Our public health supply agency moves consumables on steel load stands through its central stores, and staff now haul them by hand.
We are tendering for a low driverless lifting robot that drives under a stand, raises the load, carries it and sets it down.

1. **Volume and price:** about 300 a year, at 16,000 euros each with battery.
2. **Load:** 200 kg, 660 x 600 mm and up to 560 mm tall, its centre of mass up to 100 mm off the middle. Each robot is accepted by lifting 125% of this.
3. **Stands:** 440 mm from floor to load, 530 mm clear between the rails.
4. **Lift:** 60 mm in 5 s, half below the stand's height and half above. The load must stay up if power fails.
5. **Robot:** at most 850 mm long, to fit our charging bays, and 110 kg, the limit of our service lift tables.
6. **Travel:** 1.5 m/s laden, starting and braking at 1 m/s², and turning on the spot. Floors are dry concrete with 5 mm steps and 30 mm gaps.
7. **Shift:** eight hours on one charge, laden half the time.
8. **Docks:** ours are 150 mm tall, with two sprung pins, 68 and 121 mm above the floor, that touch the robot's rear face at 54 V and up to 15 A. Robots may arrive 30 mm to either side.
9. **People:** they share the aisles. ISO 3691-4 applies, with personnel detection to PL d. A stop must be in reach at both ends, and the robot's state must show from behind and from both sides.
10. **Upkeep:** ten years of spares. Our own staff change battery, wheels and bearings with hand tools, and bearings must be standard sizes.
11. **Maker:** a general machine builder with machining, sheet metal, welding and assembly, and regional suppliers for castings, forgings, mouldings, extrusions, formed plastics, springs, gears, coatings and electronics.

## Design

**What the stand and the load leave us**

1. **Envelope.** The body is 464 mm wide, 468 over its screw heads, so 31 mm stays free on each side between the rails. The deck is 410 mm high lowered and 470 raised, 30 mm below and above the load's resting height.

2. **Load cases.** I allow 100 kg for the robot.
   - Starting laden: 300 kg x 1 m/s² + 2% rolling resistance = 360 N.
   - Lifting: 208 kg with the deck = 2.04 kN.
   - Worst lift corner, load 100 mm off towards it: 0.435 x 1.96 kN + 0.02 = 0.87 kN.

**Keeping grip without letting the chassis sink**

3. **Rigid castors, sprung drive wheels.** With fixed drive wheels and sprung castors, the chassis would sink and tilt under 200 kg, and the scanner's plane with it. So four castors on rigid seats carry the load. Each drive wheel has two springs of 4.4 N/mm, compressed 34 mm: 2 x 150 N plus about 60 N of its own weight is 360 N, laden or empty. It moves 7 mm up and 10 mm down, enough for the 5 mm steps.

4. **Castor base, 280 x 440 mm.** Braking at 1 m/s² with the load 100 mm forward, weight holds the rear down with 386 N m. Braking with the deck raised and the drive wheels' push lift it with 312. If power fails at speed, the spring brakes lock the wheels, with 1.3 x 15 = 19.5 N m against 16 of grip. That brakes at about 1.6 m/s², and 421 N m would lift the rear. Sideways the margin is thinner than in normal braking, so the controller holds bends to 0.25 m/s², a 9 m radius at full speed. With the load 100 mm outward, 216 N m hold the inner castors down. At 0.5 m/s² 186 would lift them, and a 5 mm step under them would take the other 30. Halving the bend's share of 85 leaves 143 + 30 = 173. Twin castor wheels roll round their swivel, where one wide tread would scrub.

5. **Wheel drive.** A start needs 180 N x 0.075 m = 13.5 N m a wheel. The 400 W motor gives 1.27 x 15 x 0.9 = 17 N m, and the gearbox takes 35. At a friction of 0.6 the tyre slips at 16 N m, which protects both. At 1.5 m/s the motor turns 2,865 rpm of its 3,000. The motor slopes up 25 degrees: level, it would reach 235 mm from the axle, into the castor at 220.

6. **Battery between the gearboxes.** Laid across behind the wheels, its 150 mm would make the robot 914 mm long. Lengthwise in the middle it adds nothing, and the robot is 764 mm over its two safety edges. It slides out to the rear under the lift.

**Lifting 60 mm inside 117 mm**

7. **Straight-line linkages.** Between lift plate and deck there are 117 mm. Upright screws need a 60 mm gearbox, a 30 mm nut and 60 mm of stroke, 150 in all. A scissor lift fits, but its sliding ends draw inward as it rises and narrow the support. In each corner I use a pair of 150 mm links, held at mid-length by 75 mm links, so the top pin rises vertically over a fixed point. A lying screw pulls the foot 40.4 mm while the links swing from 20 to 48 degrees.

8. **Forces at the foot of the stroke.** Each screw pulls 510 N x cot 20° = 1.4 kN, and 2.4 kN in the worst corner. There a long link bends with 31 N m at its middle hole: 43 MPa in 24 x 8 mm steel.

9. **One motor for four corners.** Four motors would need three more drives and electronic levelling, which the price does not carry. One motor of the wheels' type turns a 20:1 worm gearbox, a shaft, two bevel gearboxes and four Tr16 x 4 screws.
   - Needed: 4 x 1.4 kN x 4 mm / (2π x 0.35) = 10.2 N m, or 12.7 in the 125% test.
   - Available: 1.27 x 20 x 0.7 x 0.95 = 16.9 N m; the worm gearbox takes 18.
   - With the load off centre one shaft half carries 8.2 N m; its coupling takes 17, its bevel gearbox 15.
   - The stroke takes 202 motor turns, 2,420 rpm over 5 s.

   Screws of 35% efficiency do not run back, and the motor's brake backs them.

10. **Ends of the stroke.** The lowered deck rests on four posts. Two switches end the normal stroke, and acetal collars stop the blocks once the deck is 2 mm past the upper one.

**Mass, price and skins**

11. **Plates.** Lift plate and deck are 10 mm aluminium. In steel they would add 25 kg and break the mass limit. The floor plate is 8 mm steel with welded ribs, as the datum for everything.

12. **Shells.** An injection tool for a 654 mm body would be spread over 300 sets a year. One thermoformed ABS tub, cut into two halves, needs only a simple mould.

**People, power and leads**

13. **Detection.** A PL d laser scanner looks out 190 mm above the floor. From 1.5 m/s the robot brakes in 1.13 m; the field reaches 1.6 m. The front safety edge gives 33 mm before the front stop button meets a flat wall. The rear has no scanner, and a stand's own legs would lie in the field, so backing, turning on the spot and driving under stands are held to 0.1 m/s. Slowness detects nobody, so the rear has a safety edge too, round both corners. It lies 160 to 200 mm above the floor, over the 150 mm docks and under the rear lights, and makes the robot 654 + 2 x 55 = 764 mm long. At 0.1 m/s it takes 6 mm to switch, 13 to respond and 5 to brake, 24 of the 27 it gives before the cover's corners touch. It passes over shoes, so the shell's push on a foot must be measured. The load stands out (660 - 464) / 2 = 98 mm past it on each side, so in backing or turning laden the load can touch a person whom the edge misses.

14. **Supply.** The battery holds 48 V x 20 Ah = 960 Wh. A shift at an estimated 110 W takes 880.

15. **Leads.** Sprung motors have slack loops. The lift comes off with one power lead and one signal plug undone. Leads to shells and cover end in M12 plugs. The rear edge shares the right light's plug, since one beside it would meet the wheel carrier; its two channels cross the motion board on tracks of their own to the safety controller.

**Making**

- Laser-cut, then drilled, reamed, milled, bent or rolled: plates, links, guides, hangers, tray, battery box, cover.
- Milled: castor seats, wheel carriers, lift seats, moving blocks, contacts.
- Turned: uprights, rods, posts, hubs, collars; pins and axles are also ground.
- Moulded: light diffusers, and treads on to their hubs.
- Bought: motors, gearboxes, screws with nuts, couplings, bearings, castors, battery, drives, scanner, safety controller, computer.

**Assembly and service**

1. Weld and drill the floor plate; fit castors on their seats, rods and uprights.
2. Lower the bench-built drive units over the rods; add springs and cap plates.
3. Fit converter, battery box, tray and harness, then the top plate.
4. Build the lift on its plate and level the corners with shims under the nuts.
5. Bolt on the lift; add skirt, deck and cover.
6. Slide in the battery, close its retainer, plug in and fit the shells.

To change the battery, take off the rear shell, three plugs and four retainer screws. With both shells off, a wheel comes out sideways after eight screws.

**Check against the brief**

1. Price: not costed; quotes and making times must be added up before release. One motor type, a single lift motor, laser-cut plates and thermoformed shells serve it.
2. 200 kg, 100 mm off centre: met by calculation at 1 m/s², with slowed bends; missed if power fails at speed. Weaker wheel brakes, or stored power for a braking ramp, must be worked out. The 125% lift is to be tested.
3. Stand: met, 31 mm a side and 30 mm in height.
4. Lift: 60 mm met; 5 s and holding without power to be tested.
5. Length: met, 764 mm. Mass: met by estimate. The pieces as drawn come to about 100 kg, close to the limit; to be summed piece by piece before release, then weighed.
6. Speed and starting: met by calculation. Turning laden takes an estimated 64 of the 80 N m that grip allows; to be tested. Steps of 5 mm: missed from rest, since with the load 100 mm forward two front castors need 0.63 x 1.67 kN = 1,050 N and grip gives 430. Gaps of 30 mm are missed from rest too, with 0.52 x 1.67 kN = 870 N. Rolling at 0.3 m/s should carry it over steps and gaps; to be tested. Stands, docks and places for turning on the spot, all taken at 0.1 m/s, therefore need flat floor. Castor wheels that start on a step need over 300 mm, and the battery leaves no room for them. Can you keep those places flat, and may staff unload, rather than push, a robot that stops at a step or gap?
7. Shift: to be tested, with only 8% in reserve when new. Aged to 80% of its capacity, the battery's 768 Wh last 7 hours: missed, unless it is replaced sooner or one of at least 23 Ah is fitted. Always laden and driving, a charge lasts under six hours.
8. Docks: met for the contacts, whose 100 mm cover 30 mm to either side. The rear edge clears a dock by 10 mm but reaches 58 mm over it, so a wall behind must stand further back than that; to be tried. How much room do yours leave? The charging circuit's 20 A fuse suits 15 A; that 54 V fills the battery is to be confirmed by its maker.
9. People: stops at both ends and lights round both rear corners are met. ISO 3691-4 and PL d are to be assessed. Behind, the edge meets legs across its own 464 mm and by calculation stops the robot within its travel, at 0.1 m/s. Feet pass under it, and the load reaches 98 mm past it on each side, so for feet, and for people beside the edge, personnel detection is missed.
10. Upkeep: standard bearings met; changes by your staff to be tested. The short links' bushes sit behind long links pressed on to their pins, so hand tools won't do there without a screw puller or a pin with circlips, still to be designed. Ten years of spares are still to be agreed with the suppliers of the bought parts.
11. Maker: met; machining, sheet metal, welding and assembly are in-house work, and shells, mouldings, springs and coatings suit the regional suppliers.

**To do next**

All three points hold up the release. The model that follows has no remedy yet for a foot under the rear edge or a person beside it in the load's way, nor for starting at a step or gap, nor for wheels locked by a power failure.

1. Try the rear edge on legs and a dock, measure the push on a foot, and find a device that detects feet under the edge, and people beside it when the robot is laden.
2. Work out how the wheels brake when power fails, and test for tipping then and in bends, with the load outward and a step under the inner castors.
3. Settle the floor question with you.

design.py (build123d, millimetres) builds the pieces and their assembly, and ends with product, the parts list, where each made piece names the folder of its shop programs. Part 1 of 4:

FILE: design.py
"""Under-rack lifting robot: a sprung differential-drive chassis and a lift of four straight-line linkages. The front is +y."""

import functools
import math

from build123d import *


# ---- Outside
BODY_W, BODY_R = 464, 152  # orange shell at its lower edge: width, corner radius
BODY_L = 654
CLEARANCE, BODY_TOP, SHOULDER_R = 25, 263, 18
SHELL_T, DRAFT, SHELL_SEAM = 3.4, 1.5, 1  # the wall as drawn from 8 mm sheet
CORNER_X, CORNER_Y = BODY_W / 2 - BODY_R, BODY_L / 2 - BODY_R  # centre of the corners
SHELL_OPENING_R = 121
LIGHT_Z, LIGHT_H, LIGHT_CHORD = 215, 14, 210  # above the rear safety edge
LIGHT_PLAY, LIGHT_PROUD, LIGHT_LAP, LIGHT_FLANGE_T, LIGHT_DRAFT, BOND = 0.3, 0.5, 4, 1.5, 0.6, 0.1
CONTACT_ZS, CONTACT_L, CONTACT_H = (68, 121), 100, 12
CONTACT_GAP, CONTACT_PLAY = 1.5, 0.2
SCAN_Z, SCAN_SLOT_H, SCAN_SLOT_END = 190, 22, 185
WINDOW_L, WINDOW_H = 92, 38  # over the service panel
COVER_W, COVER_R, COVER_Z, COVER_TOP = 450, 40, 270, 385  # its rim stays a finger's 25 under the lowered load
COVER_L, COVER_T = 620, 1.5
STOP_Z, STOP_PROUD, START_X, BUTTON_HOLE = 313, 39, -60, 22.3
BOX_W, BOX_L, BOX_H = 660, 600, 560
BOX_WALL = 6

# ---- Frame
FLOOR_T, FLOOR_R, SEAT_DEPTH, SEAT_PLAY = 8, 143, 2, 0.06
FLOOR_Z = CLEARANCE + FLOOR_T
RIB_X, RIB_W, RIB_H, RIB_L, CROSS_RIB_Y = 50, 10, 15, 596, 140
RIB_Z = FLOOR_Z + RIB_H
BAY_SCREW_YS, FLOOR_WINDOW = (205, 280), (70, 200)  # along the ribs and between them
UPRIGHT_X, UPRIGHT_Y, UPRIGHT_D = 188, 156, 22
TOP_T, TOP_R = 6, 128
TOP_Z = COVER_Z - TOP_T
BRACKET_Y, BRACKET_W, BRACKET_T, BRACKET_TOE, BRACKET_TOP = 136, 36, 5, 202, 228
BRACKET_SCREW_X, BRACKET_SCREW_DY, SHELL_SCREW_ZS, SHELL_HOLE = 211, 10, (60, 218), 6.6
FIXTURE_X, FIXTURE_Y = 80, 95  # holes that hold the floor plate on the mill

# ---- Castors: on rigid seats, so that they carry the load and the chassis stays level
CASTOR_X, CASTOR_Y, CASTOR_OPENING = 140, 220, 116
CASTOR_D, CASTOR_W, CASTOR_TRACK, CASTOR_H, CASTOR_TRAIL = 65, 15, 16.5, 88, 22  # twin wheels, which roll round the swivel instead of scrubbing
CASTOR_PLATE, CASTOR_HOLES = (67, 77, 3), (51.5, 61.5)
SADDLE_T, SADDLE_W, SADDLE_IN, SADDLE_CROWN, SADDLE_TOE, SADDLE_TOE_H, SADDLE_CORNER = 15, 70, 58, 55, 76, 45, 16  # the seat
SADDLE_SCREW, SADDLE_TAP = (12, 67), (27, 45)  # in its feet; in its roof, for tray and contactors
SADDLE_Z = CASTOR_H + SADDLE_T

# ---- Drive units
WHEEL_X, WHEEL_D, WHEEL_W, TREAD_T, RIDGE_W, RIDGE_H = 185, 150, 40, 8, 10, 1.5
WHEEL_Z = WHEEL_D / 2
HUB_RECESS_D, HUB_WEB, HUB_HOLE_D, HUB_HOLE_R, HUB_BORE, HUB_PLAY = 118, (-12, 0), 22, 42, 16, 0.03
FLANGE_D, FLANGE_PCD, FLANGE_Z, HUB_PILOT = 40, 31.5, 26, 3  # gearbox output as ISO 9409-1-31.5
GEAR_X, GEAR_D, GEAR_T, GEAR_SPIGOT_D, GEAR_PCD, GEAR_NECK = 150, 76, 62, 50, 64, 95
SLOPE, WHEEL_RATIO = 25, 15
DROOP, RISE_TO_BUFFER = 10, 7  # laden or empty each wheel presses with 360 N, and with 26 N less in a dip of 3
MOTOR_W, MOTOR_PILOT, MOTOR_PCD, MOTOR_SHAFT = 60, 50, 70, 14  # 60 mm servo flange
MOTOR_L, BRAKE_L, ENCODER_L, MOTOR_FLANGE_T = 84, 34, 22, 7
ROD_Y, ROD_D, POST_X, POST_Y, POST_D = 110, 16, 125, 80, 20
CARRIER_W, CARRIER_END, PAD_Z, PAD_TOP, BRIDGE_Z, BRIDGE_TOP = 50, 136, 118, 132, 156, 184
PAD_IN, BRIDGE_IN, BRIDGE_OUT, SLOPE_FOOT, CARRIER_FILLET = 72, 35, 48, 82, 9
HANGER_T, HANGER_R, HANGER_SCREW, HANGER_DOWEL_Y = 10, 44, (32, 7), 14
DOWEL_HOLE, DOWEL_SEAT = 5.03, 4.98  # sliding and tight
HANGER_SCREW_Z = (BRIDGE_Z + BRIDGE_TOP) / 2
BUSH_D, BUSH_L, BUSH_FLANGE, BUSH_FLANGE_T, BUSH_PCD = 28, 70, 48, 6, 38  # LMF16L
BUFFER_D, BUFFER_H, BUFFER_Y, WASHER_T, SLEEVE_D, SLEEVE_BORE, CAP_T = 30, 10, 24, 3, 28, 16.25, 8
CAP_Z = BRIDGE_TOP + RISE_TO_BUFFER + BUFFER_H
SPRING_Z = PAD_TOP + BUSH_FLANGE_T
SPRING_D, SPRING_WIRE, SPRING_COILS, SPRING_FREE = 28, 3, 12, 97  # 4.4 N/mm, 150 N as fitted
SLEEVE_L = SPRING_Z - BUSH_L - DROOP - WASHER_T - FLOOR_Z

# ---- Lift
STROKE, LINK_L, LINK_ANGLE, LINK_W, LINK_T = 60, 150, 20, 24, 8
LIFT_PLATE_T, SCREW_H, STATION_Y, PIVOT_X, LEAD = 10, 40, 185, 198, 4
LIFT_Z = COVER_Z + LIFT_PLATE_T
SCREW_Z = LIFT_Z + SCREW_H
LINK_RUN, LINK_RISE = LINK_L * math.cos(math.radians(LINK_ANGLE)), LINK_L * math.sin(math.radians(LINK_ANGLE))
BLOCK_X = PIVOT_X - LINK_RUN
OVERRUN = 2  # hard stop beyond the upper switch
BLOCK_TRAVEL = LINK_RUN - math.sqrt(LINK_L**2 - (LINK_RISE + STROKE) ** 2)
GUIDE_TRAVEL = LINK_RUN - math.sqrt(LINK_L**2 - (LINK_RISE + STROKE + OVERRUN) ** 2)
PIN_D, PIN_PLAY, PRESS, DRY_BUSH_D, DRY_BUSH_T, PIN_END, SPIGOT_D = 12, 0.04, 0.03, 14, 1, 3, 10
SEAT_W, SEAT_X, SEAT_LEG, SEAT_TOP, SEAT_FLOOR, SEAT_SCREW_Y = 40, 140, 22, 18, 18, 11
END_PLAY, LINK_SPREAD = 0.1, 0.6  # at each bush's flange; at each circlip, for the plate's tolerance
SHORT_Y = SEAT_W / 2 + END_PLAY + DRY_BUSH_T  # inner face of the short links
LONG_Y = SHORT_Y + LINK_T + DRY_BUSH_T  # inner face of the long links
GUIDE_Y = LONG_Y + LINK_T + 1
BLOCK_W = 2 * (LONG_Y - DRY_BUSH_T - END_PLAY)
BLOCK_T, BLOCK_H, NUT_D, NUT_FLANGE, NUT_FLANGE_T, NUT_PCD, NUT_PLAY, STUB_DEPTH = 24, 40, 24, 40, 6, 32, 0.05, 14
SHIM_T, LOCK_NUT_H = 0.5, 8  # each corner's shim is chosen from 0 to 1, in tenths, so that the deck stands level
BEARING_BORE, BEARING_D, BEARING_W = 10, 26, 8  # 6000 and 7000
BEARING_SEAT_L = 2 * BEARING_W - 0.1  # the cap clamps the outer rings
BEARING_CAP_T, BEARING_CAP_SCREW, BEARING_SHOULDER_D = 4, (14, 12), 21
COLLAR_D, COLLAR_BORE, COLLAR_SPIGOT_L, COLLAR_PRESS = 28, 17, 3.5, 0.1  # the upper hard stop
COLLAR_L = SEAT_X - 0.1 - BEARING_CAP_T - BLOCK_X - BLOCK_T / 2 - GUIDE_TRAVEL
GUIDE_FROM, GUIDE_TO, GUIDE_TOP, GUIDE_FOOT, GUIDE_PLAY = 37, 121, 20, 16, 0.1
GUIDE_SLOT = BLOCK_X - 1, BLOCK_X + GUIDE_TRAVEL + 2  # the guide wheels never meet its ends
BEVEL_W, JOURNAL_D, LEAD_SCREW_D, SHAFT_D, SCREW_KEY_X, GEAR_FOOT = 60, 11, 16, 14, 17, (22, 20)
COUPLING_Y, COUPLING_D, COUPLING_HUB, COUPLING_GAP, SPIDER_BORE, COUPLING_KEY_L = 105, 40, 25, 16, 18, 20  # jaw coupling size 19
SHAFT_L, HUB_MIDDLE = 2 * COUPLING_Y - COUPLING_GAP, (COUPLING_GAP + COUPLING_HUB) / 2
SHAFT_KEY_Y = COUPLING_Y - HUB_MIDDLE
SHAFT_KEYS = (-SHAFT_KEY_Y, COUPLING_KEY_L), (0, 25), (SHAFT_KEY_Y, COUPLING_KEY_L)  # place and length
HEAD_ROOM_D, HEAD_ROOM_DEPTH = 11, 4  # for the screws of the dowelled pieces
PULL_DOWEL_D, PULL_DOWEL_HOLE, PULL_DOWEL_SEAT, PULL_THREAD_L = 6, 6.03, 5.98, 6  # ISO 8735: an M4 screw draws them from below, so that a corner slides out
WORM_RATIO, WORM_CENTRES, WORM_FLANGE_X, WORM_FOOT, WORM_LUG_T = 20, 30, 55, (27, 22), 5.5  # size 030
DECK_W, DECK_L, DECK_T, DECK_Z, DECK_GAP, MAT_T = 430, 500, 10, 397, 3, 3
SKIRT_T, SKIRT_H, SKIRT_RING, UPPER_SCREW_Y = 1.5, 78, 35, 18
REST_X, REST_Y, REST_D, LOCATOR_X, LOCATOR_Y = 140, 100, 16, 160, 60
LIFT_BOLT_X, LIFT_BOLT_Y, LIFT_DOWEL_X, LIFT_DOWEL_HOLE, LIFT_DOWEL_SEAT, KEY_HOLE = 170, 100, 185, 8.03, 7.98, 11
COVER_PLAY, COVER_PAD, COVER_PAD_PLAY, COVER_HOLE, COVER_SCREW_YS = 0.7, 20, 0.1, 5.5, (-210, -70, 70, 210)
GROMMET_AT, GROMMET_D, GROMMET_PANEL, GROMMET_ROOM = (-107, -100), 30, 2, 42
SOCKET_AT, SOCKET_HOLE, SOCKET_PITCH, SOCKET_DROP, PLUG_FROM, PLUG_L = (105, 90), 20, 19.8, 21, 16, 55  # angled M23 socket
REAR_LANE_X, END_LANE_Y, BUS_LANE_Y, MOTOR_LANE_Y, CABLE_PILLAR_X, CABLE_PILLAR_L = -58, 290, 110, -69, 25, 65
CLIP_T, CLIP_LINER, CLIP_SCREW_X = 0.8, 1.5, {4: 11, 12: 13.5}  # P-clips, by their size
FLAG_X, FLAG_Y, FLAG_END, SWITCH_ZS, SWITCH_SETTING = 56, -91, 296, (298, 356), 1.5
LOAD_Z = DECK_Z + DECK_T + MAT_T

# ---- Electrics
SHEET_T = 2  # trays and brackets
BATTERY_W, BATTERY_L, BATTERY_H, BATTERY_PLAY = 150, 400, 110, 1  # it slides out to the rear, under the lift
BATTERY_PLUGS, BATTERY_PLUG_L, BATTERY_PLUG_TOP = {"bus": (-64, 12), "main": (-12, 30), "charge": (17, 18)}, 16, 107  # place and width
BATTERY_PAD_W, BATTERY_PAD_L, BATTERY_PAD_T, UPPER_PAD_X = 10, 390, 4, 68  # slide strips
FOAM, FOAM_T, FOAM_X, FOAM_DROP, SQUEEZE = (50, 28), 6, 40, 25, 1.5  # ahead of the battery
DOOR_Y, DOOR_W, DOOR_H, DOOR_SCREW = -300, 198, 90, (90, 35)  # the retainer behind it
DOOR_BUFFER_D, DOOR_BUFFER_L, DOOR_BUFFER_X = 20, 20, 64  # they press it into the foam with 230 N
BATTERY_Y, BATTERY_Z = DOOR_Y + SHEET_T + DOOR_BUFFER_L - SQUEEZE, RIB_Z + BATTERY_PAD_T
SHELF_REAR, BOX_HEM, BOX_APRON, BOX_WINDOW, BOX_WINDOW_YS = -274, 42, 50, (150, 70), (-170, 15)  # the battery box
BOX_FOOT, BOX_SCREW_X, BOX_SCREW_YS = (22, 26), 89, (-278, 108)
SHELF_Z, BOX_FRONT = BATTERY_Z + BATTERY_H + BATTERY_PLAY + BATTERY_PAD_T + SHEET_T, BATTERY_Y + BATTERY_L + FOAM_T - SQUEEZE
POWER_BOARD_Y, DIODE_AT, SPEAKER_AT, COMPUTER_AT, IMU_AT, ROUTER_AT = -224, (-30, -138), (45, -134), (-12, 10), (56, -6), (57, 74)  # on its top
INSULATOR_W, INSULATOR_H, INSULATOR_T, CONTACT_T, CONTACT_SINK = 112, 85, 12, 14, 2
INSULATOR_Z = sum(CONTACT_ZS) / 2
INSULATOR_SCREW, CONTACT_SCREW_X, TERMINAL_L, TERMINAL_HOLE = (45, 9), 25, 20, 10
LUG_D, LUG_RING_T, LUG_NECK, LUG_BARREL, LUG_SLEEVE_L, WAVE_T = 9.5, 1, 8.3, 5.6, 13.5, 0.5  # ring terminal M5 and its wave washer
SENSE_SLEEVE_D, SENSE_SLEEVE_L = 4.6, 20  # the lug that holds the sense wire's resistor
BOARD_T, STANDOFF_L, BOARD_INSET = 1.6, 8, 5
POWER_BOARD, MOTION_BOARD, MOTION_BOARD_AT = (140, 96), (130, 100), (-23, 185)
POWER_PLUGS = {
    "converter": (-55, 35), "hand charger": (-38, 35), "charger": (-15, 35), "lift": (13, 35), "left": (32, 35), "right": (51, 35),
    "pack": (-24, 1), "battery": (-36, -32), "contactor": (0, -32),
}
MOTION_PLUGS = {
    "inertial": (-5, 42), "supply": (20, 42), "computer": (42, 42),
    "left": (-56, 25), "battery": (-56, -10), "lift": (56, 18), "safety": (56, -12), "right": (56, -30),
    "left light": (-46, -42), "charge": (-22, -42), "speaker": (2, -42), "right light": (26, -42),
}
XT60_PITCH, MEGA_FIT_PITCH, XH_PITCH = 7.2, 5.7, 2.5
TRAY_REAR, TRAY_NOTCHES, TRAY_R = 133, ((156, 143), (174, 176)), 140
TRAY_Z = SADDLE_Z + SHEET_T
PANEL_ANGLE, PANEL_R, PANEL_W, PANEL_Z, PANEL_TOP = 25, 126, 96, 146, 173  # the service panel, in the front left corner
BREAKER_X, BREAKER_WINDOW, RELEASE_X, RELEASE_NOTCH, CHARGER_X, CHARGER_HOLE = 33, (16, 30), 3, (3.2, 13), -29, 21.2  # on that panel
RAIL_X, RAIL_Z, RAIL_L, RAIL_W, RAIL_H, RAIL_T, UPSTAND_W = 118, 145, 64, 35, 7.5, 1, 56  # top-hat rail EN 60715, upright
SAFETY_W, SAFETY_H, SAFETY_L, END_CLAMP_W = 45, 99, 114, 8  # the safety controller lies on its side
SAFETY_COLUMN, SAFETY_ROWS, TERMINAL_PLUG = 11, (80, 96, 112), (20, 6, 14)  # its plug-in terminals
SCANNER_Y, SCANNER_W, SCANNER_H, SCAN_PLANE_H, SCANNER_PLUG_H = 276, 80, 95, 67, 14
SCANNER_Z = SCAN_Z - SCAN_PLANE_H
LEVEL_PLATE, LEVEL_PLATE_T, LEVEL_Y, LEVEL_STUD, LEVEL_STUD_L = (120, 70), 4, 273, (52, 27), 30  # nuts on three studs set the scan plane, to 180 at the end of the field
SHADE_PILLARS, SHADE_PILLAR_L, SHADE_REAR, SHADE_TOP, SHADE_R = [(-97, 190), (55, 190)], 70, 178, 215, 142
SHADE_Z = TRAY_Z + SHADE_PILLAR_L
DRIVE_X, LIFT_DRIVE_X, LUG_T, IMU_LUG_T = 150, -125, 3, 4
DRIVE_PLUGS = {"encoder": (-18, 11), "motor": (0, 17), "supply": (18, 14)}  # place and width on the rear of every drive
EDGE_Z, EDGE_H, EDGE_T, EDGE_R, EDGE_FROM = 30, 40, 55, 110, 225  # the safety edge gives 33 before the stop button meets anything, 27 before the cover's corners do
EDGE_LEAD_ANGLE, EDGE_LEAD_HOLE = 30, 16  # its plug passes
REAR_EDGE_Z = 160  # the rear edge passes over the 150 mm docks
LEAD_SOCKET, LEAD_AXIS, LEAD_PLUG_L, LEAD_SCREW_SEAT = (34, 16, 17), 9, 42, 11.5  # M12 plugs for the leads of shells and cover
SHELL_SOCKET_DY, SHELL_SOCKET_Z, COVER_SOCKET_X = 10, 190, 60

# ---- Metric screws, all with a locking patch or a locking nut: pitch, clearance hole, head of ISO 4762, head of ISO 7380, key
PITCH = {3: 0.5, 4: 0.7, 5: 0.8, 6: 1, 8: 1.25}
CLEAR = {3: 3.4, 4: 4.5, 5: 5.5, 6: 6.6, 8: 9}
CAP_HEAD = {3: 5.5, 4: 7, 5: 8.5, 6: 10, 8: 13}
BUTTON_HEAD = {3: 5.7, 4: 7.6, 5: 9.5, 6: 10.5}
KEY = {3: 2.5, 4: 3, 5: 4, 6: 5, 8: 6}
LEAD_IN = 0.5  # at the mouth of each seat
SUNK_HEAD, STANDOFF_D, CLINCH_D, STUD_D = 2.24, 4.2, 5.4, 5  # ISO 10642 head in diameters; shanks of the M3 clinch standoff, the M4 clinch nut and the M5 clinch stud
NUT_H = 4.7  # ISO 4032 M5

UP, DOWN, RIGHT, LEFT, FRONT, REAR = (0, 0, 1), (0, 0, -1), (1, 0, 0), (-1, 0, 0), (0, 1, 0), (0, -1, 0)
SIDES = (-1, 1)
ON = (Align.CENTER, Align.CENTER, Align.MIN)
UNDER = (Align.CENTER, Align.CENTER, Align.MAX)


# ================================================================ Places and common features
def at(x=0, y=0, z=0, way=UP, across=None):
    """A place whose z axis points along way."""
    return Location(Plane((x, y, z), x_dir=across or (FRONT if abs(way[0]) > 0.9 else RIGHT), z_dir=way))


def four(x, y, z=0, way=UP):
    return [at(i * x, j * y, z, way) for j in SIDES for i in SIDES]


def ring(diameter, count, z=0, start=0, way=UP):
    return [Rot(0, 0, start + 360 * k / count) * at(diameter / 2, 0, z, way) for k in range(count)]


def within(frames, places):
    return [frame * place for frame in frames for place in places]


def raised(places, height):
    return within(places, [Pos(0, 0, height)])


def behind(places, t):
    """On the far face of a sheet, looking away from it."""
    return within(places, [at(0, 0, -t, DOWN)])


def bores(places, d, depth, mode=Mode.SUBTRACT):
    with Locations(*places):
        Cylinder(d / 2, depth, align=UNDER, mode=mode)


def clear_holes(places, size, depth):
    bores(places, CLEAR[size], depth)


def blind_taps(places, size, depth):
    bores(places, size, depth)
    bores(places, size - PITCH[size], depth + 3 * PITCH[size])


def sunk_holes(places, size, depth):
    clear_holes(places, size, depth)
    with Locations(*places):
        Cone(size / 2, SUNK_HEAD * size / 2, (SUNK_HEAD - 1) * size / 2, align=UNDER, mode=Mode.SUBTRACT)


def lead_in(places, d):
    with Locations(*places):
        Cone(d / 2, d / 2 + LEAD_IN, LEAD_IN, align=UNDER, mode=Mode.SUBTRACT)


def block(x, y, z, size, mode=Mode.ADD):
    """A box that stands on z."""
    with Locations((x, y, z)):
        Box(*size, align=ON, mode=mode)


def round_bar(d, z0, z1, mode=Mode.ADD):
    with Locations((0, 0, z0)):
        Cylinder(d / 2, z1 - z0, align=ON, mode=mode)


def lathed(*corners):
    """The half section (radius, z) of a round piece."""
    with BuildSketch(Plane.XZ) as half:
        Polygon(*corners, align=None)
    return half.sketch


def strip(points, t, r):
    """The section of a bent sheet: one face runs through the points, the thickness lies to its left, r is the inner radius."""
    face = [Vector(*p) for p in points]
    left = [(b - a).normalized().rotate(Axis.Z, 90) for a, b in zip(face, face[1:])]
    back = [p + (a + b) * t / (1 + a.dot(b)) for p, a, b in zip(face, [left[0], *left], [*left, left[-1]])]
    with BuildSketch() as section:
        Polygon(*face, *back[::-1], align=None)
        for near, far, a, b in zip(face[1:], back[1:], left, left[1:]):
            outer, inner = (near, far) if a.cross(b).Z > 0 else (far, near)
            fillet(section.vertices().sort_by_distance(inner)[0], r)
            fillet(section.vertices().sort_by_distance(outer)[0], r + t)
    return section.sketch


def plan(radius):
    """The chassis' outline in plan, with that corner radius."""
    with BuildSketch() as outline:
        RectangleRounded(2 * (CORNER_X + radius), 2 * (CORNER_Y + radius), radius)
    return outline.sketch


def wall_r(z):
    """Corner radius of the shell's outside at a height."""
    return BODY_R - (z - CLEARANCE) * math.tan(math.radians(DRAFT))


@functools.cache
def skin(inset=0, bottom=CLEARANCE):
    """The orange body as one solid, smaller all round by inset."""
    with BuildPart() as body:
        extrude(Pos(0, 0, bottom) * plan(wall_r(bottom) - inset), BODY_TOP - inset - bottom, taper=DRAFT)
        fillet(body.edges().group_by(Axis.Z)[-1], SHOULDER_R - inset)
    return body.part


def corner_view(i, j, z, angle=45):
    """Stands on a corner's centre and looks out through that corner, at an angle from the side."""
    c, s = math.cos(math.radians(angle)), math.sin(math.radians(angle))
    return Plane((i * CORNER_X, j * CORNER_Y, z), x_dir=(-j * s, i * c, 0), z_dir=(i * c, j * s, 0))


def on_side(y, z):
    """On the outside of the right wall, looking out; x points down."""
    return Pos(CORNER_X + wall_r(z), y, z) * Rot(0, 90 - DRAFT, 0)


# ---- Where things sit
RODS, UPRIGHTS = [at(i * WHEEL_X, j * ROD_Y) for i in SIDES for j in SIDES], four(UPRIGHT_X, UPRIGHT_Y)
POSTS = [at(i * POST_X, POST_Y) for i in SIDES]
CASTORS = four(CASTOR_X, CASTOR_Y)
CASTOR_SCREWS, SADDLE_SCREWS, SADDLE_TAPS = four(CASTOR_HOLES[0] / 2, CASTOR_HOLES[1] / 2, way=DOWN), four(*SADDLE_SCREW, way=DOWN), four(*SADDLE_TAP)
FLOOR_SEATS = (RODS, ROD_D), (POSTS, POST_D), (UPRIGHTS, UPRIGHT_D)
BRACKETS = [Rot(0, 0, turn) * Pos(0, j * BRACKET_Y) for turn in (0, 180) for j in SIDES]
BRACKET_SCREWS = [at(BRACKET_SCREW_X, j * BRACKET_SCREW_DY, FLOOR_Z + BRACKET_T) for j in SIDES]
SHELL_SCREWS, BRACKET_SOCKETS = [on_side(0, z) for z in SHELL_SCREW_ZS], [on_side(j * SHELL_SOCKET_DY, SHELL_SOCKET_Z) for j in SIDES]
REAR_SHELL_SCREWS, FRONT_SHELL_SCREWS = within(BRACKETS[::3], SHELL_SCREWS), within(BRACKETS[1:3], SHELL_SCREWS)
LIFT_BOLTS, LIFT_DOWELS = four(LIFT_BOLT_X, LIFT_BOLT_Y), [at(i * LIFT_DOWEL_X, 0) for i in SIDES]

ALONG_MOTOR = (0, -math.cos(math.radians(SLOPE)), math.sin(math.radians(SLOPE)))
GEARS = [at(i * GEAR_X, 0, WHEEL_Z, (i, 0, 0), ALONG_MOTOR) for i in SIDES]
WHEELS = raised(GEARS, WHEEL_X - GEAR_X)
GEAR_INPUT = at(GEAR_NECK, 0, -GEAR_T / 2, LEFT)
WORM = at(0, 0, SCREW_Z)
WORM_INPUT = at(WORM_FLANGE_X, 0, WORM_CENTRES, LEFT, REAR)
MOTORS = [GEARS[0] * GEAR_INPUT, GEARS[1] * GEAR_INPUT * Rot(0, 0, 180), WORM * WORM_INPUT]
MOTOR_SCREWS = ring(MOTOR_PCD, 4, 0, 45, DOWN)
GEAR_SCREWS, FLANGE_SCREWS = ring(GEAR_PCD, 4, 0, 45), ring(FLANGE_PCD, 8)
CARRIERS = [at(i * WHEEL_X, 0, 0, UP, (i, 0, 0)) for i in SIDES]
HANGER_SCREWS = within([at(-CARRIER_W / 2, 0, HANGER_SCREW_Z, LEFT)], four(*HANGER_SCREW))
HANGER_DOWELS = [at(-CARRIER_W / 2, j * HANGER_DOWEL_Y, HANGER_SCREW_Z, LEFT) for j in SIDES]
BUSH_SCREWS, SLEEVE_SCREW = ring(BUSH_PCD, 4, 0, 45), at(SLEEVE_D / 2, 0, SLEEVE_L - 7, RIGHT)
BUFFERS = [at(0, j * BUFFER_Y) for j in SIDES]

BEVELS = [at(0, -STATION_Y, SCREW_Z, UP, LEFT), at(0, STATION_Y, SCREW_Z)]  # the input of each points to its own -y
CORNERS = [at(0, j * STATION_Y, SCREW_Z, UP, (i, 0, 0)) for j in SIDES for i in SIDES]  # x runs outward along the lead screw
FOOT_SCREWS, WORM_SCREWS = four(*GEAR_FOOT, -SCREW_H, DOWN), four(*WORM_FOOT, -SCREW_H, DOWN)
FOOT_DOWELS = [at(i * GEAR_FOOT[0], 0, -SCREW_H, DOWN) for i in SIDES]
SEAT_DOWELS = [at(x, 0, -SCREW_H, DOWN) for x in (SEAT_X + SEAT_LEG / 2, PIVOT_X)]
SEAT_SCREWS = [Pos(0, j * SEAT_SCREW_Y) * place for place in SEAT_DOWELS for j in SIDES]
DOWELLED_SCREWS, TRAIN_DOWELS = within(BEVELS, FOOT_SCREWS) + within(CORNERS, SEAT_SCREWS), within(BEVELS, FOOT_DOWELS) + within(CORNERS, SEAT_DOWELS)
GUIDES = [at(0, y, 0, REAR) for y in (-GUIDE_Y, GUIDE_Y + LINK_T)]
GUIDE_SCREWS = [at(x, -SCREW_H, LINK_T / 2, REAR) for x in (GUIDE_FROM + GUIDE_FOOT / 2, GUIDE_TO - GUIDE_FOOT / 2)]
BEARING_CAP = at(SEAT_X, 0, 0, LEFT)
BEARING_CAP_SCREWS, NUT_SCREWS = four(*BEARING_CAP_SCREW), ring(NUT_PCD, 4, 0, 45)
BLOCK = at(BLOCK_X - BLOCK_T / 2, 0, 0, LEFT)
STUBS = [at(i * BLOCK_W / 2, 0, -BLOCK_T / 2, (i, 0, 0)) for i in SIDES]
LOWER_PIN, MIDDLE_PIN, UPPER_PIN, BLOCK_PIN = Pos(PIVOT_X, 0, 0), Pos(PIVOT_X - LINK_RUN / 2, 0, LINK_RISE / 2), Pos(PIVOT_X, 0, LINK_RISE), Pos(BLOCK_X, 0, 0)
UPPER_SEAT_H = DECK_Z - SKIRT_T - SCREW_Z - LINK_RISE
UPPER_SCREWS = [at(0, j * UPPER_SCREW_Y, UPPER_SEAT_H) for j in SIDES]
DECK_SCREWS = [at(i * PIVOT_X, j * STATION_Y + k * UPPER_SCREW_Y) for j in SIDES for i in SIDES for k in SIDES]
RESTS, LOCATORS = four(REST_X, REST_Y), four(LOCATOR_X, LOCATOR_Y)
COVER_SCREWS = [at(i * COVER_W / 2, y, LIFT_PLATE_T / 2, (i, 0, 0)) for i in SIDES for y in COVER_SCREW_YS]
STOPS = [at(0, j * COVER_L / 2, STOP_Z, (0, j, 0)) for j in SIDES]
START = at(START_X, -COVER_L / 2, STOP_Z, REAR)
FLAG, FLAG_SCREWS = Pos(FLAG_X, FLAG_Y, DECK_Z), [at(x, 0, 0, DOWN) for x in (14, 26)]
SWITCH_BRACKET = Pos(FLAG_X + SHEET_T + 2, FLAG_Y - 9, LIFT_Z)
SWITCHES = [at(0, 0, z - LIFT_Z, FRONT) for z in SWITCH_ZS]
SWITCH_SCREWS, SWITCH_BRACKET_SCREWS = [at(26, j * 5) for j in SIDES], [at(x, -16) for x in (8, 32)]
GROMMET, SOCKET, SOCKET_SCREWS = at(*GROMMET_AT, LIFT_Z), at(*SOCKET_AT, COVER_Z), four(SOCKET_PITCH / 2, SOCKET_PITCH / 2, 0, DOWN)
PLUG = SOCKET * at(0, PLUG_FROM, -SOCKET_DROP, FRONT)
CLIPS = [*(at(REAR_LANE_X, y, LIFT_Z) for y in (-115, 45)), at(-45, SOCKET_AT[1], LIFT_Z, UP, REAR), at(-45, BUS_LANE_Y, LIFT_Z, UP, FRONT), at(62, END_LANE_Y, LIFT_Z, UP, REAR)]
MOTOR_CLIP = at(CABLE_PILLAR_X, MOTOR_LANE_Y, LIFT_Z + CABLE_PILLAR_L, UP, FRONT)
CLIP_SCREWS = [*within(CLIPS, [at(CLIP_SCREW_X[4])]), MOTOR_CLIP * at(CLIP_SCREW_X[12])]
SHELL_SOCKETS = behind([BRACKETS[k] * BRACKET_SOCKETS[n] for k, n in ((3, 1), (0, 0), (1, 1))], SHELL_T + BRACKET_T)  # left light, right light with the rear edge, front edge
COVER_SOCKETS = [at(-j * COVER_SOCKET_X, j * END_LANE_Y, LIFT_Z, UP, (-j, 0, 0)) for j in SIDES]
LEAD_SOCKETS, LEAD_PLUG = SHELL_SOCKETS + COVER_SOCKETS, at(LEAD_SOCKET[0] / 2 + 1, 0, LEAD_AXIS, RIGHT)

BOX_SCREWS, CONVERTER_SCREWS = ([at(i * x, y) for y in ys for i in SIDES] for x, ys in ((BOX_SCREW_X, BOX_SCREW_YS), (RIB_X, BAY_SCREW_YS)))
BATTERY, DOOR = at(0, BATTERY_Y, BATTERY_Z), at(0, DOOR_Y, INSULATOR_Z, REAR)
DOOR_SCREWS, DOOR_BUFFERS, INSULATOR_SCREWS = four(*DOOR_SCREW), [at(i * DOOR_BUFFER_X) for i in SIDES], four(*INSULATOR_SCREW)
CONTACTS = [at(0, z - INSULATOR_Z, INSULATOR_T - CONTACT_SINK) for z in CONTACT_ZS]
CONTACT_SCREWS, TERMINAL = [at(i * CONTACT_SCREW_X, 0, 0, DOWN) for i in SIDES], at(way=DOWN)
LUGS = [DOOR * contact * at(0, 0, -TERMINAL_L, DOWN, way) for contact, way in zip(CONTACTS, (RIGHT, LEFT))]
SENSE_LUG = LUGS[1] * at(z=LUG_RING_T, across=LEFT)
CONTACTORS, CONTACTOR_SCREWS = [at(i * CASTOR_X, -CASTOR_Y - SADDLE_TAP[1], SADDLE_Z) for i in SIDES], [at(i * SADDLE_TAP[0], 0) for i in SIDES]
DIODE, DIODE_SCREWS = at(*DIODE_AT, SHELF_Z), [at(i * 27, 0) for i in SIDES]
SPEAKER, SPEAKER_SCREWS = at(*SPEAKER_AT, SHELF_Z), [at(0, j * 31) for j in SIDES]
COMPUTER, COMPUTER_SCREWS = at(*COMPUTER_AT, SHELF_Z, UP, FRONT), four(104, 35)
ROUTER, ROUTER_SCREWS = at(*ROUTER_AT, SHELF_Z), [at(0, j * 40) for j in SIDES]
IMU, IMU_SCREWS = at(*IMU_AT, SHELF_Z, UP, FRONT), [at(i * 26, 0) for i in SIDES]
SHELF_UNIT_SCREWS = [unit * screw for unit, screws in ((DIODE, DIODE_SCREWS), (SPEAKER, SPEAKER_SCREWS), (COMPUTER, COMPUTER_SCREWS), (ROUTER, ROUTER_SCREWS)) for screw in screws]
BOX_NUTS = SHELF_UNIT_SCREWS + within([IMU], IMU_SCREWS) + raised(within([DOOR], DOOR_SCREWS), -SHEET_T)
POWER_PANEL, MOTION_PANEL = at(0, POWER_BOARD_Y, SHELF_Z - SHEET_T), at(*MOTION_BOARD_AT, SADDLE_Z)
POWER_HOLES, MOTION_HOLES = (four(w / 2 - BOARD_INSET, h / 2 - BOARD_INSET) for w, h in (POWER_BOARD, MOTION_BOARD))
STANDOFFS = within([POWER_PANEL], POWER_HOLES) + within([MOTION_PANEL], MOTION_HOLES)
DRIVES = [*(at(i * DRIVE_X, 0, CAP_Z + CAP_T) for i in SIDES), at(LIFT_DRIVE_X, 0, LIFT_Z)]
DRIVE_SCREWS = four(32, 53)
RAIL, RAIL_SCREWS = at(RAIL_X, TRAY_REAR - SHEET_T, RAIL_Z, FRONT, UP), [at(i * (RAIL_L / 2 - 8)) for i in SIDES]
SAFETY_TERMINALS = [at(i * SAFETY_COLUMN, j * SAFETY_H / 2, z, (0, j, 0)) for j in SIDES for z in SAFETY_ROWS for i in SIDES]
PANEL = Location(corner_view(-1, 1, PANEL_Z, PANEL_ANGLE).offset(PANEL_R))
BREAKER, RELEASE, CHARGER = (PANEL * at(x) for x in (BREAKER_X, RELEASE_X, CHARGER_X))
BREAKER_SCREWS, BREAKER_STUDS = [at(0, j * 21) for j in SIDES], [at(0, j * 13, -63, DOWN) for j in SIDES]
SCANNER, SCANNER_SCREWS = at(0, SCANNER_Y, SCANNER_Z), four(24, 24, 0, DOWN)
LEVEL_STUDS = within([Pos(0, LEVEL_Y)], four(*LEVEL_STUD)[1:])
SCANNER_PLUGS = [at(i * (SCANNER_W / 2 + 12), 0, SCANNER_PLUG_H, (i, 0, 0)) for i in SIDES]
TRAY_SCREWS = within(CASTORS[2:], SADDLE_TAPS[:2])
SHADE_POSTS = [CASTORS[2] * SADDLE_TAPS[3], CASTORS[3] * SADDLE_TAPS[2], *(at(x, y) for x, y in SHADE_PILLARS)]
TRAY_NUTS = raised(SHADE_POSTS[2:], TRAY_Z) + within([RAIL], RAIL_SCREWS)
EDGE_LEAD, REAR_EDGE_LEAD = (Location(corner_view(1, j, z + EDGE_H / 2, EDGE_LEAD_ANGLE).offset(BODY_R)) for j, z in ((1, EDGE_Z), (-1, REAR_EDGE_Z)))
LIGHTS = [Pos(-CORNER_X, -CORNER_Y) * Rot(0, 0, 180), Pos(CORNER_X, -CORNER_Y) * Rot(0, 0, -90)]


def on_level(places, z):
    """The same places seen from above, at the height z."""
    return [at(p.position.X, p.position.Y, z) for p in places]


def from_below(places, z=0):
    return [at(p.position.X, p.position.Y, z, DOWN) for p in places]


# ================================================================ Shells and lights
def half_shell(j):
    with BuildPart() as shell:
        add(skin())
        add(skin(SHELL_T, CLEARANCE - 1), mode=Mode.SUBTRACT)
        split(bisect_by=Plane((0, j * SHELL_SEAM / 2, 0), z_dir=(0, j, 0)))
        extrude(Pos(0, 0, BODY_TOP) * plan(SHELL_OPENING_R), -2 * SHELL_T, mode=Mode.SUBTRACT)
        bores(raised(FRONT_SHELL_SCREWS if j > 0 else REAR_SHELL_SCREWS, 1), SHELL_HOLE, SHELL_T + 2)
    return shell.part


def make_rear_shell():
    with BuildPart() as shell:
        add(half_shell(-1))
        with BuildSketch(*(corner_view(i, -1, LIGHT_Z) for i in SIDES)):
            SlotOverall(LIGHT_CHORD, LIGHT_H)
        extrude(amount=BODY_R, mode=Mode.SUBTRACT)
        with BuildSketch(Plane.XZ):
            with Locations(*((0, z) for z in CONTACT_ZS)):
                SlotOverall(CONTACT_L + 2 * CONTACT_GAP, CONTACT_H + 2 * CONTACT_GAP)
        extrude(amount=BODY_L / 2, mode=Mode.SUBTRACT)
        bores([REAR_EDGE_LEAD], EDGE_LEAD_HOLE, 3 * SHELL_T)  # the drafted wall lies further in up here
    return shell.part


def scan_slot_ends(i):
    """Across a front corner's view: from the side to just past the middle of the front."""
    side, middle = (CORNER_X + wall_r(SCAN_Z), SCAN_SLOT_END), (-SCAN_SLOT_H, CORNER_Y + wall_r(SCAN_Z))
    return sorted(corner_view(i, 1, SCAN_Z).to_local_coords(Vector(i * x, y, SCAN_Z)).X for x, y in (side, middle))


def make_front_shell():
    with BuildPart() as shell:
        add(half_shell(1))
        for i in SIDES:
            a, b = scan_slot_ends(i)
            with BuildSketch(corner_view(i, 1, SCAN_Z)):
                with Locations(((a + b) / 2, 0)):
                    SlotOverall(b - a, SCAN_SLOT_H)
            extrude(amount=BODY_R, mode=Mode.SUBTRACT)
        with BuildSketch(corner_view(-1, 1, PANEL_Z, PANEL_ANGLE)):
            SlotOverall(WINDOW_L, WINDOW_H)
        extrude(amount=BODY_R, mode=Mode.SUBTRACT)
        bores([EDGE_LEAD], EDGE_LEAD_HOLE, SHELL_T + 2)
    return shell.part


def corner_skin(inset):
    """The body seen from the centre of a corner, which lies between +x and +y."""
    return skin(inset).moved(Pos(-CORNER_X, -CORNER_Y))


def corner_band(length, height, outer, inner, draft=0):
    """A round-ended band that follows a corner at the height of the lights, between two depths under the skin."""
    with BuildPart() as band:
        with BuildSketch(Plane((0, 0, LIGHT_Z), x_dir=(-1, 1, 0), z_dir=(1, 1, 0)).offset(0.6 * BODY_R)):
            SlotOverall(length, height)
        extrude(amount=0.4 * BODY_R, taper=draft)
        add(corner_skin(outer), mode=Mode.INTERSECT)
        add(corner_skin(inner), mode=Mode.SUBTRACT)
    return band.part


def make_diffuser():
    with BuildPart() as diffuser:
        add(corner_band(LIGHT_CHORD + 2 * LIGHT_LAP, LIGHT_H + 2 * LIGHT_LAP, SHELL_T + BOND, SHELL_T + BOND + LIGHT_FLANGE_T))
        add(corner_band(LIGHT_CHORD - 2 * LIGHT_PLAY, LIGHT_H - 2 * LIGHT_PLAY, -LIGHT_PROUD, SHELL_T + 1, LIGHT_DRAFT))
    return diffuser.part


def make_light_tape():
    face = SHELL_T + BOND + LIGHT_FLANGE_T + BOND / 2
    return corner_band(LIGHT_CHORD - 2 * LIGHT_LAP, 10, face, face + 4)


def safety_edge(j, z):
    """As wide as the body, and beyond the lift cover's corners."""
    with BuildPart() as edge:
        with BuildSketch(Plane.XY.offset(z)):
            RectangleRounded(BODY_W, BODY_L + 2 * EDGE_T, EDGE_R)
        extrude(amount=EDGE_H)
        fillet(edge.edges().filter_by(Axis.Z, reverse=True), 6)
        add(skin(-BOND), mode=Mode.SUBTRACT)
        split(bisect_by=Plane((0, j * EDGE_FROM, 0), z_dir=(0, j, 0)))
    return edge.part


def make_safety_edge():
    return safety_edge(1, EDGE_Z)


def make_rear_safety_edge():
    return safety_edge(-1, REAR_EDGE_Z)


def make_shell_bracket():
    heel, tip = (CORNER_X + wall_r(z) - SHELL_T for z in (FLOOR_Z, BRACKET_TOP))
    with BuildPart() as bracket:
        extrude(Plane.XZ * strip([(BRACKET_TOE, FLOOR_Z), (heel, FLOOR_Z), (tip, BRACKET_TOP)], BRACKET_T, 1.5 * BRACKET_T), BRACKET_W / 2, both=True)
        clear_holes(BRACKET_SCREWS, 5, BRACKET_T)
        bores(SHELL_SCREWS, 5, SHELL_T + BRACKET_T + 1)
        bores(BRACKET_SOCKETS, 4, SHELL_T + BRACKET_T + 1)
    return bracket.part


def make_lift_cover():
    with BuildPart() as cover:
        with BuildSketch():
            RectangleRounded(COVER_W, COVER_L, COVER_R)
            RectangleRounded(COVER_W - 2 * COVER_T, COVER_L - 2 * COVER_T, COVER_R - COVER_T, mode=Mode.SUBTRACT)
        extrude(amount=COVER_TOP - COVER_T - COVER_Z)
        bores(within([Pos(0, 0, -COVER_Z)], [*STOPS, START]), BUTTON_HOLE, COVER_T)
        bores(COVER_SCREWS, COVER_HOLE, COVER_T)
    return cover.part


def make_cover_rim():
    with BuildPart() as rim:
        with BuildSketch():
            RectangleRounded(COVER_W, COVER_L, COVER_R)
            RectangleRounded(DECK_W + 2 * DECK_GAP, DECK_L + 2 * DECK_GAP, DECK_GAP + 3, mode=Mode.SUBTRACT)
        extrude(amount=COVER_T)
    return rim.part


# ================================================================ Frame
def wheel_bay():
    """The opening for one wheel and its gearbox; the wheel comes out of it sideways."""
    with BuildSketch() as bay:
        with Locations((WHEEL_X - WHEEL_W / 2 - 6, 0)):
            Rectangle(2 * WHEEL_W, WHEEL_D - 2, align=(Align.MIN, Align.CENTER))
        with Locations((GEAR_X - GEAR_T / 2 + 5, 0)):
            Rectangle(GEAR_T + 18, GEAR_D + 20)
        fillet(bay.vertices(), 6)
    return bay.sketch


def pillar_seats(places, d, thickness):
    """Bored seats in the upper face of a plate."""
    bores(on_level(places, thickness), d + SEAT_PLAY, SEAT_DEPTH)
    lead_in(on_level(places, thickness), d + SEAT_PLAY)


def make_floor_plate():
    with BuildPart() as plate:
        with BuildSketch():
            add(plan(FLOOR_R))
            with Locations(*CASTORS):
                Circle(CASTOR_OPENING / 2, mode=Mode.SUBTRACT)
            with PolarLocations(0, 2):
                add(wheel_bay(), mode=Mode.SUBTRACT)
            RectangleRounded(*FLOOR_WINDOW, 15, mode=Mode.SUBTRACT)
        extrude(amount=FLOOR_T)
        for places, d in FLOOR_SEATS:
            pillar_seats(places, d, FLOOR_T)
            sunk_holes(from_below(places), 8, FLOOR_T)
        sunk_holes(within(CASTORS, SADDLE_SCREWS), 5, FLOOR_T)
        bores(on_level(within(BRACKETS, BRACKET_SCREWS) + BOX_SCREWS, FLOOR_T), 5, FLOOR_T)
        bores(four(FIXTURE_X, FIXTURE_Y, FLOOR_T), FLOOR_T + 0.5, FLOOR_T)
    return plate.part


def make_long_rib():
    with BuildPart() as rib:
        Box(RIB_W, RIB_L, RIB_H, align=ON)
        blind_taps([at(0, y, RIB_H) for y in BAY_SCREW_YS], 5, 9.5)
    return rib.part


def make_cross_rib():
    with BuildPart() as rib:
        Box(2 * RIB_X - RIB_W, RIB_W, RIB_H, align=ON)
    return rib.part


def pillar(d, length, size, depth):
    """A round bar with a tapped hole in each end."""
    with BuildPart() as bar:
        round_bar(d, 0, length)
        chamfer(bar.edges().filter_by(GeomType.CIRCLE), 0.5)
        blind_taps([at(0, 0, 0, DOWN), at(0, 0, length)], size, depth)
    return bar.part


def make_upright():
    return pillar(UPRIGHT_D, TOP_Z - FLOOR_Z + SEAT_DEPTH, 8, 17)


def make_guide_rod():
    return pillar(ROD_D, CAP_Z - FLOOR_Z + 2 * SEAT_DEPTH, 8, 17)


def make_cap_post():
    return pillar(POST_D, CAP_Z - FLOOR_Z + 2 * SEAT_DEPTH, 8, 17)


def make_top_plate():
    with BuildPart() as plate:
        with BuildSketch():
            add(plan(TOP_R))
            RectangleRounded(280, 312, 20, mode=Mode.SUBTRACT)  # the lift's lead and plug pass here
            with GridLocations(0, 450, 1, 2):
                RectangleRounded(260, 80, 35, mode=Mode.SUBTRACT)
        extrude(amount=TOP_T)
        sunk_holes(on_level(UPRIGHTS, TOP_T), 8, TOP_T)
        bores(on_level(LIFT_BOLTS, TOP_T), 6, TOP_T)
        bores(on_level(LIFT_DOWELS, TOP_T), LIFT_DOWEL_SEAT, TOP_T)
    return plate.part


def make_castor_seat():
    """A bridge over the castor, screwed to the floor plate from below."""
    roof = CASTOR_H - FLOOR_Z
    top, half = roof + SADDLE_T, [(SADDLE_IN, roof), (SADDLE_IN, 0), (SADDLE_TOE, 0), (SADDLE_TOE, SADDLE_TOE_H), (SADDLE_CROWN, roof + SADDLE_T)]
    with BuildPart() as seat:
        with BuildSketch(Plane.YZ) as side:
            Polygon(*half, *((-y, z) for y, z in half[::-1]), align=None)
            fillet(side.vertices().filter_by(lambda v: abs(v.Y - roof) < 0.1), 9)
        extrude(amount=SADDLE_W / 2, both=True)
        with BuildSketch() as outline:
            Rectangle(SADDLE_W, 2 * SADDLE_TOE)
            chamfer(outline.vertices(), SADDLE_CORNER)
        extrude(amount=top, mode=Mode.INTERSECT)
        blind_taps(SADDLE_SCREWS, 5, 13.5)
        bores(on_level(CASTOR_SCREWS, top), 8, SADDLE_T)
        blind_taps(raised(SADDLE_TAPS, top), 4, 9.5)
    return seat.part


# ================================================================ Drive units
def make_carrier():
    half = [(BRIDGE_IN, BRIDGE_Z), (PAD_IN, PAD_Z), (CARRIER_END, PAD_Z), (CARRIER_END, PAD_TOP), (SLOPE_FOOT, PAD_TOP), (BRIDGE_OUT, BRIDGE_TOP)]
    bushes = [at(0, j * ROD_Y, PAD_TOP) for j in SIDES]
    with BuildPart() as carrier:
        with BuildSketch(Plane.YZ) as side:
            Polygon(*half, *((-y, z) for y, z in half[::-1]), align=None)
            fillet(side.vertices().filter_by(lambda v: abs(v.X) < CARRIER_END - 1), CARRIER_FILLET)
        extrude(amount=CARRIER_W / 2, both=True)
        bores(bushes, BUSH_D, PAD_TOP - PAD_Z)
        lead_in(bushes, BUSH_D)
        bores(within(bushes, BUSH_SCREWS), 4, PAD_TOP - PAD_Z)
        blind_taps(HANGER_SCREWS, 6, 12)
        bores(HANGER_DOWELS, DOWEL_SEAT, 10)
    return carrier.part


def make_hanger():
    """Lies flat, the gearbox's axis at the origin, x along the robot and y up."""
    with BuildPart() as hanger:
        with BuildSketch() as outline:
            Circle(HANGER_R)
            with Locations((0, (BRIDGE_TOP - WHEEL_Z) / 2)):
                Rectangle(2 * HANGER_R, BRIDGE_TOP - WHEEL_Z)
            fillet(outline.vertices().group_by(Axis.Y)[-1], 5)
        extrude(amount=HANGER_T)
        bores([at(0, 0, HANGER_T)], GEAR_SPIGOT_D, HANGER_T)
        clear_holes(within([Rot(0, 0, -SLOPE)], raised(GEAR_SCREWS, HANGER_T)), 6, HANGER_T)
        clear_holes(within([at(0, HANGER_SCREW_Z - WHEEL_Z, HANGER_T)], four(*HANGER_SCREW)), 6, HANGER_T)
        bores([at(j * HANGER_DOWEL_Y, HANGER_SCREW_Z - WHEEL_Z, HANGER_T) for j in SIDES], DOWEL_HOLE, HANGER_T)
    return hanger.part

def cap_plate(i):
    """Lies over the wheel on the side i; the post stands inboard and ahead."""
    rods, post = [at(0, j * ROD_Y) for j in SIDES], [at(i * (POST_X - WHEEL_X), POST_Y)]
    outline = [(18, -128), (18, 128), (-30, 128), (-80, 92), (-80, -66), (-22, -128)]
    with BuildPart() as cap:
        with BuildSketch() as top:
            Polygon(*((i * x, y) for x, y in outline[::i]), align=None)
            fillet(top.vertices(), 10)
        extrude(amount=CAP_T)
        for places, d in ((rods, ROD_D), (post, POST_D)):
            bores(from_below(places), d + SEAT_PLAY, SEAT_DEPTH)
            lead_in(from_below(places), d + SEAT_PLAY)
        clear_holes(on_level(rods + post, CAP_T), 8, CAP_T)
        bores(within([at(i * (DRIVE_X - WHEEL_X), 0, CAP_T)], DRIVE_SCREWS), 4, CAP_T)
        bores(on_level(BUFFERS, CAP_T), 6, CAP_T)
    return cap.part


def make_left_cap_plate():
    return cap_plate(-1)


def make_right_cap_plate():
    return cap_plate(1)


def tube(outside, inside, length):
    with BuildPart() as piece:
        round_bar(outside, 0, length)
        round_bar(inside, 0, length, Mode.SUBTRACT)
    return piece.part


def make_stop_sleeve():
    with BuildPart() as sleeve:
        add(tube(SLEEVE_D, SLEEVE_BORE, SLEEVE_L))
        bores([SLEEVE_SCREW], 4, SLEEVE_D / 2)
    return sleeve.part


def make_stop_washer():
    return tube(SLEEVE_D, ROD_D + 0.5, WASHER_T)


def make_spring():
    return tube(SPRING_D, SPRING_D - 2 * SPRING_WIRE, CAP_Z - SPRING_Z)


def wheel_rim():
    """The half section of the rim, whose ridge keys the tread."""
    rim = WHEEL_D / 2 - TREAD_T
    half = [(rim + RIDGE_H, RIDGE_W / 2), (rim, RIDGE_W / 2), (rim, WHEEL_W / 2)]
    return [*((r, -z) for r, z in half[::-1]), *half]


def make_wheel_hub():
    recess, (inner, outer), half = HUB_RECESS_D / 2, HUB_WEB, WHEEL_W / 2
    pilot, seat, bore = (FLANGE_D + HUB_PLAY) / 2, inner + HUB_PILOT, HUB_BORE / 2
    with BuildPart() as hub:
        revolve(lathed((bore, seat), (pilot, seat), (pilot, inner + 0.5), (pilot + 0.5, inner), (recess, inner), (recess, -half), *wheel_rim(), (recess, half), (recess, outer), (bore, outer)))
        clear_holes(raised(FLANGE_SCREWS, outer), 5, outer - seat)
        bores(ring(2 * HUB_HOLE_R, 6, outer), HUB_HOLE_D, outer - inner)
    return hub.part


def make_wheel_tread():
    edge, half = 3, WHEEL_W / 2
    with BuildPart() as tread:  # crowned 1 degree from the parting line, which is the draft
        shoulder = WHEEL_D / 2 - half * math.tan(math.radians(1))
        revolve(lathed((shoulder, -half), (WHEEL_D / 2, 0), (shoulder, half), *wheel_rim()[::-1]))
        fillet(tread.edges().filter_by(GeomType.CIRCLE).filter_by(lambda e: abs(e.radius - shoulder) < 0.01), edge)
    return tread.part


# ================================================================ Lift
def make_lift_plate():
    inset, pad = COVER_T + COVER_PLAY, COVER_T + COVER_PAD_PLAY
    with BuildPart() as plate:
        with BuildSketch():
            RectangleRounded(COVER_W - 2 * inset, COVER_L - 2 * inset, COVER_R - inset)
            with Locations(*((0, y) for y in COVER_SCREW_YS)):
                RectangleRounded(COVER_W - 2 * pad, COVER_PAD, 0.5)  # the cover lies on these pads alone
            with Locations(GROMMET_AT):
                Circle(GROMMET_D / 2, mode=Mode.SUBTRACT)
            with Locations(SOCKET_AT):
                Circle(SOCKET_HOLE / 2, mode=Mode.SUBTRACT)
            with Locations((LIFT_DOWEL_X, 0)):
                SlotOverall(12, 8.1, mode=Mode.SUBTRACT)  # the second dowel only clocks the plate
        extrude(amount=LIFT_PLATE_T)
        bores(from_below([GROMMET]), GROMMET_ROOM, LIFT_PLATE_T - GROMMET_PANEL)
        bores(from_below(DOWELLED_SCREWS), HEAD_ROOM_D, HEAD_ROOM_DEPTH)
        clear_holes(from_below(DOWELLED_SCREWS), 6, LIFT_PLATE_T)
        bores(from_below(TRAIN_DOWELS), PULL_DOWEL_SEAT, LIFT_PLATE_T)
        sunk_holes(from_below(within([WORM], WORM_SCREWS) + RESTS), 6, LIFT_PLATE_T)
        sunk_holes(from_below(within(within(CORNERS, GUIDES), GUIDE_SCREWS)), 5, LIFT_PLATE_T)
        clear_holes(on_level(LIFT_BOLTS, LIFT_PLATE_T), 6, LIFT_PLATE_T)
        bores(on_level(LIFT_DOWELS[:1], LIFT_PLATE_T), LIFT_DOWEL_HOLE, LIFT_PLATE_T)
        bores(on_level(within(DRIVES[2:], DRIVE_SCREWS) + within([SWITCH_BRACKET], SWITCH_BRACKET_SCREWS) + COVER_SOCKETS, LIFT_PLATE_T), 4, LIFT_PLATE_T)
        bores(on_level(CLIP_SCREWS, LIFT_PLATE_T), 5, LIFT_PLATE_T)
        bores(on_level(within([SOCKET], SOCKET_SCREWS), LIFT_PLATE_T), 3, LIFT_PLATE_T)
        blind_taps(raised(COVER_SCREWS, -pad), 4, 10)
    return plate.part


def link(length, middle_hole=0):
    with BuildPart() as bar:
        with BuildSketch():
            with Locations((length / 2, 0)):
                SlotCenterToCenter(length, LINK_W)
        extrude(amount=LINK_T)
        bores([at(x, 0, LINK_T) for x in (0, length)], DRY_BUSH_D, LINK_T)
        if middle_hole:
            bores([at(length / 2, 0, LINK_T)], middle_hole, LINK_T)
    return bar.part


def make_long_link():
    return link(LINK_L, SPIGOT_D)


def make_short_link():
    return link(LINK_L / 2)


def make_lower_seat():
    """The inner leg holds the screw's bearings and the outer leg the fixed pivot, so that their forces cancel."""
    floor, eye = SEAT_FLOOR - SCREW_H, LINK_W / 2
    with BuildPart() as seat:
        with BuildSketch(Plane.XZ) as side:
            Polygon((SEAT_X, -SCREW_H), (PIVOT_X + eye, -SCREW_H), (PIVOT_X + eye, eye), (PIVOT_X - eye, eye), (PIVOT_X - eye, floor), (SEAT_X + SEAT_LEG, floor), (SEAT_X + SEAT_LEG, SEAT_TOP), (SEAT_X, SEAT_TOP), align=None)
            fillet(side.vertices().filter_by(lambda v: abs(v.Y - floor) < 0.1 or abs(v.Y - eye) < 0.1), 9)
        extrude(amount=SEAT_W / 2, both=True)
        bores([BEARING_CAP], BEARING_D, BEARING_SEAT_L)
        lead_in([BEARING_CAP], BEARING_D)
        bores([BEARING_CAP], BEARING_SHOULDER_D, SEAT_LEG)
        blind_taps(within([BEARING_CAP], BEARING_CAP_SCREWS), 4, 9.5)
        bores([at(PIVOT_X, -SEAT_W / 2, 0, REAR)], PIN_D, SEAT_W)
        blind_taps(SEAT_SCREWS, 6, 12)
        bores(SEAT_DOWELS, PULL_DOWEL_HOLE, 8)
    return seat.part


def make_bearing_cap():
    with BuildPart() as cap:
        with BuildSketch():
            RectangleRounded(SEAT_W, 2 * SEAT_TOP, 4)
            Circle(BEARING_SHOULDER_D / 2, mode=Mode.SUBTRACT)
        extrude(amount=BEARING_CAP_T)
        clear_holes(raised(BEARING_CAP_SCREWS, BEARING_CAP_T), 4, BEARING_CAP_T)
    return cap.part


def make_stop_collar():
    """Pressed into the bearing cap; the moving block meets it just past the upper switch."""
    bore, spigot, r = COLLAR_BORE / 2, (BEARING_SHOULDER_D + COLLAR_PRESS) / 2, COLLAR_D / 2
    with BuildPart() as collar:
        revolve(lathed((bore, -COLLAR_SPIGOT_L), (spigot - 0.5, -COLLAR_SPIGOT_L), (spigot, 0.5 - COLLAR_SPIGOT_L), (spigot, 0), (r, 0), (r, COLLAR_L), (bore, COLLAR_L)))
    return collar.part


def make_upper_seat():
    with BuildPart() as seat:
        with BuildSketch(Plane.XZ) as side:
            with Locations((0, UPPER_SEAT_H)):
                Rectangle(LINK_W, UPPER_SEAT_H + LINK_W / 2, align=(Align.CENTER, Align.MAX))
            fillet(side.vertices().group_by(Axis.Y)[0], 9)
        extrude(amount=BLOCK_W / 2, both=True)
        bores([at(0, -BLOCK_W / 2, 0, REAR)], PIN_D, BLOCK_W)
        blind_taps(UPPER_SCREWS, 5, 10.5)
    return seat.part
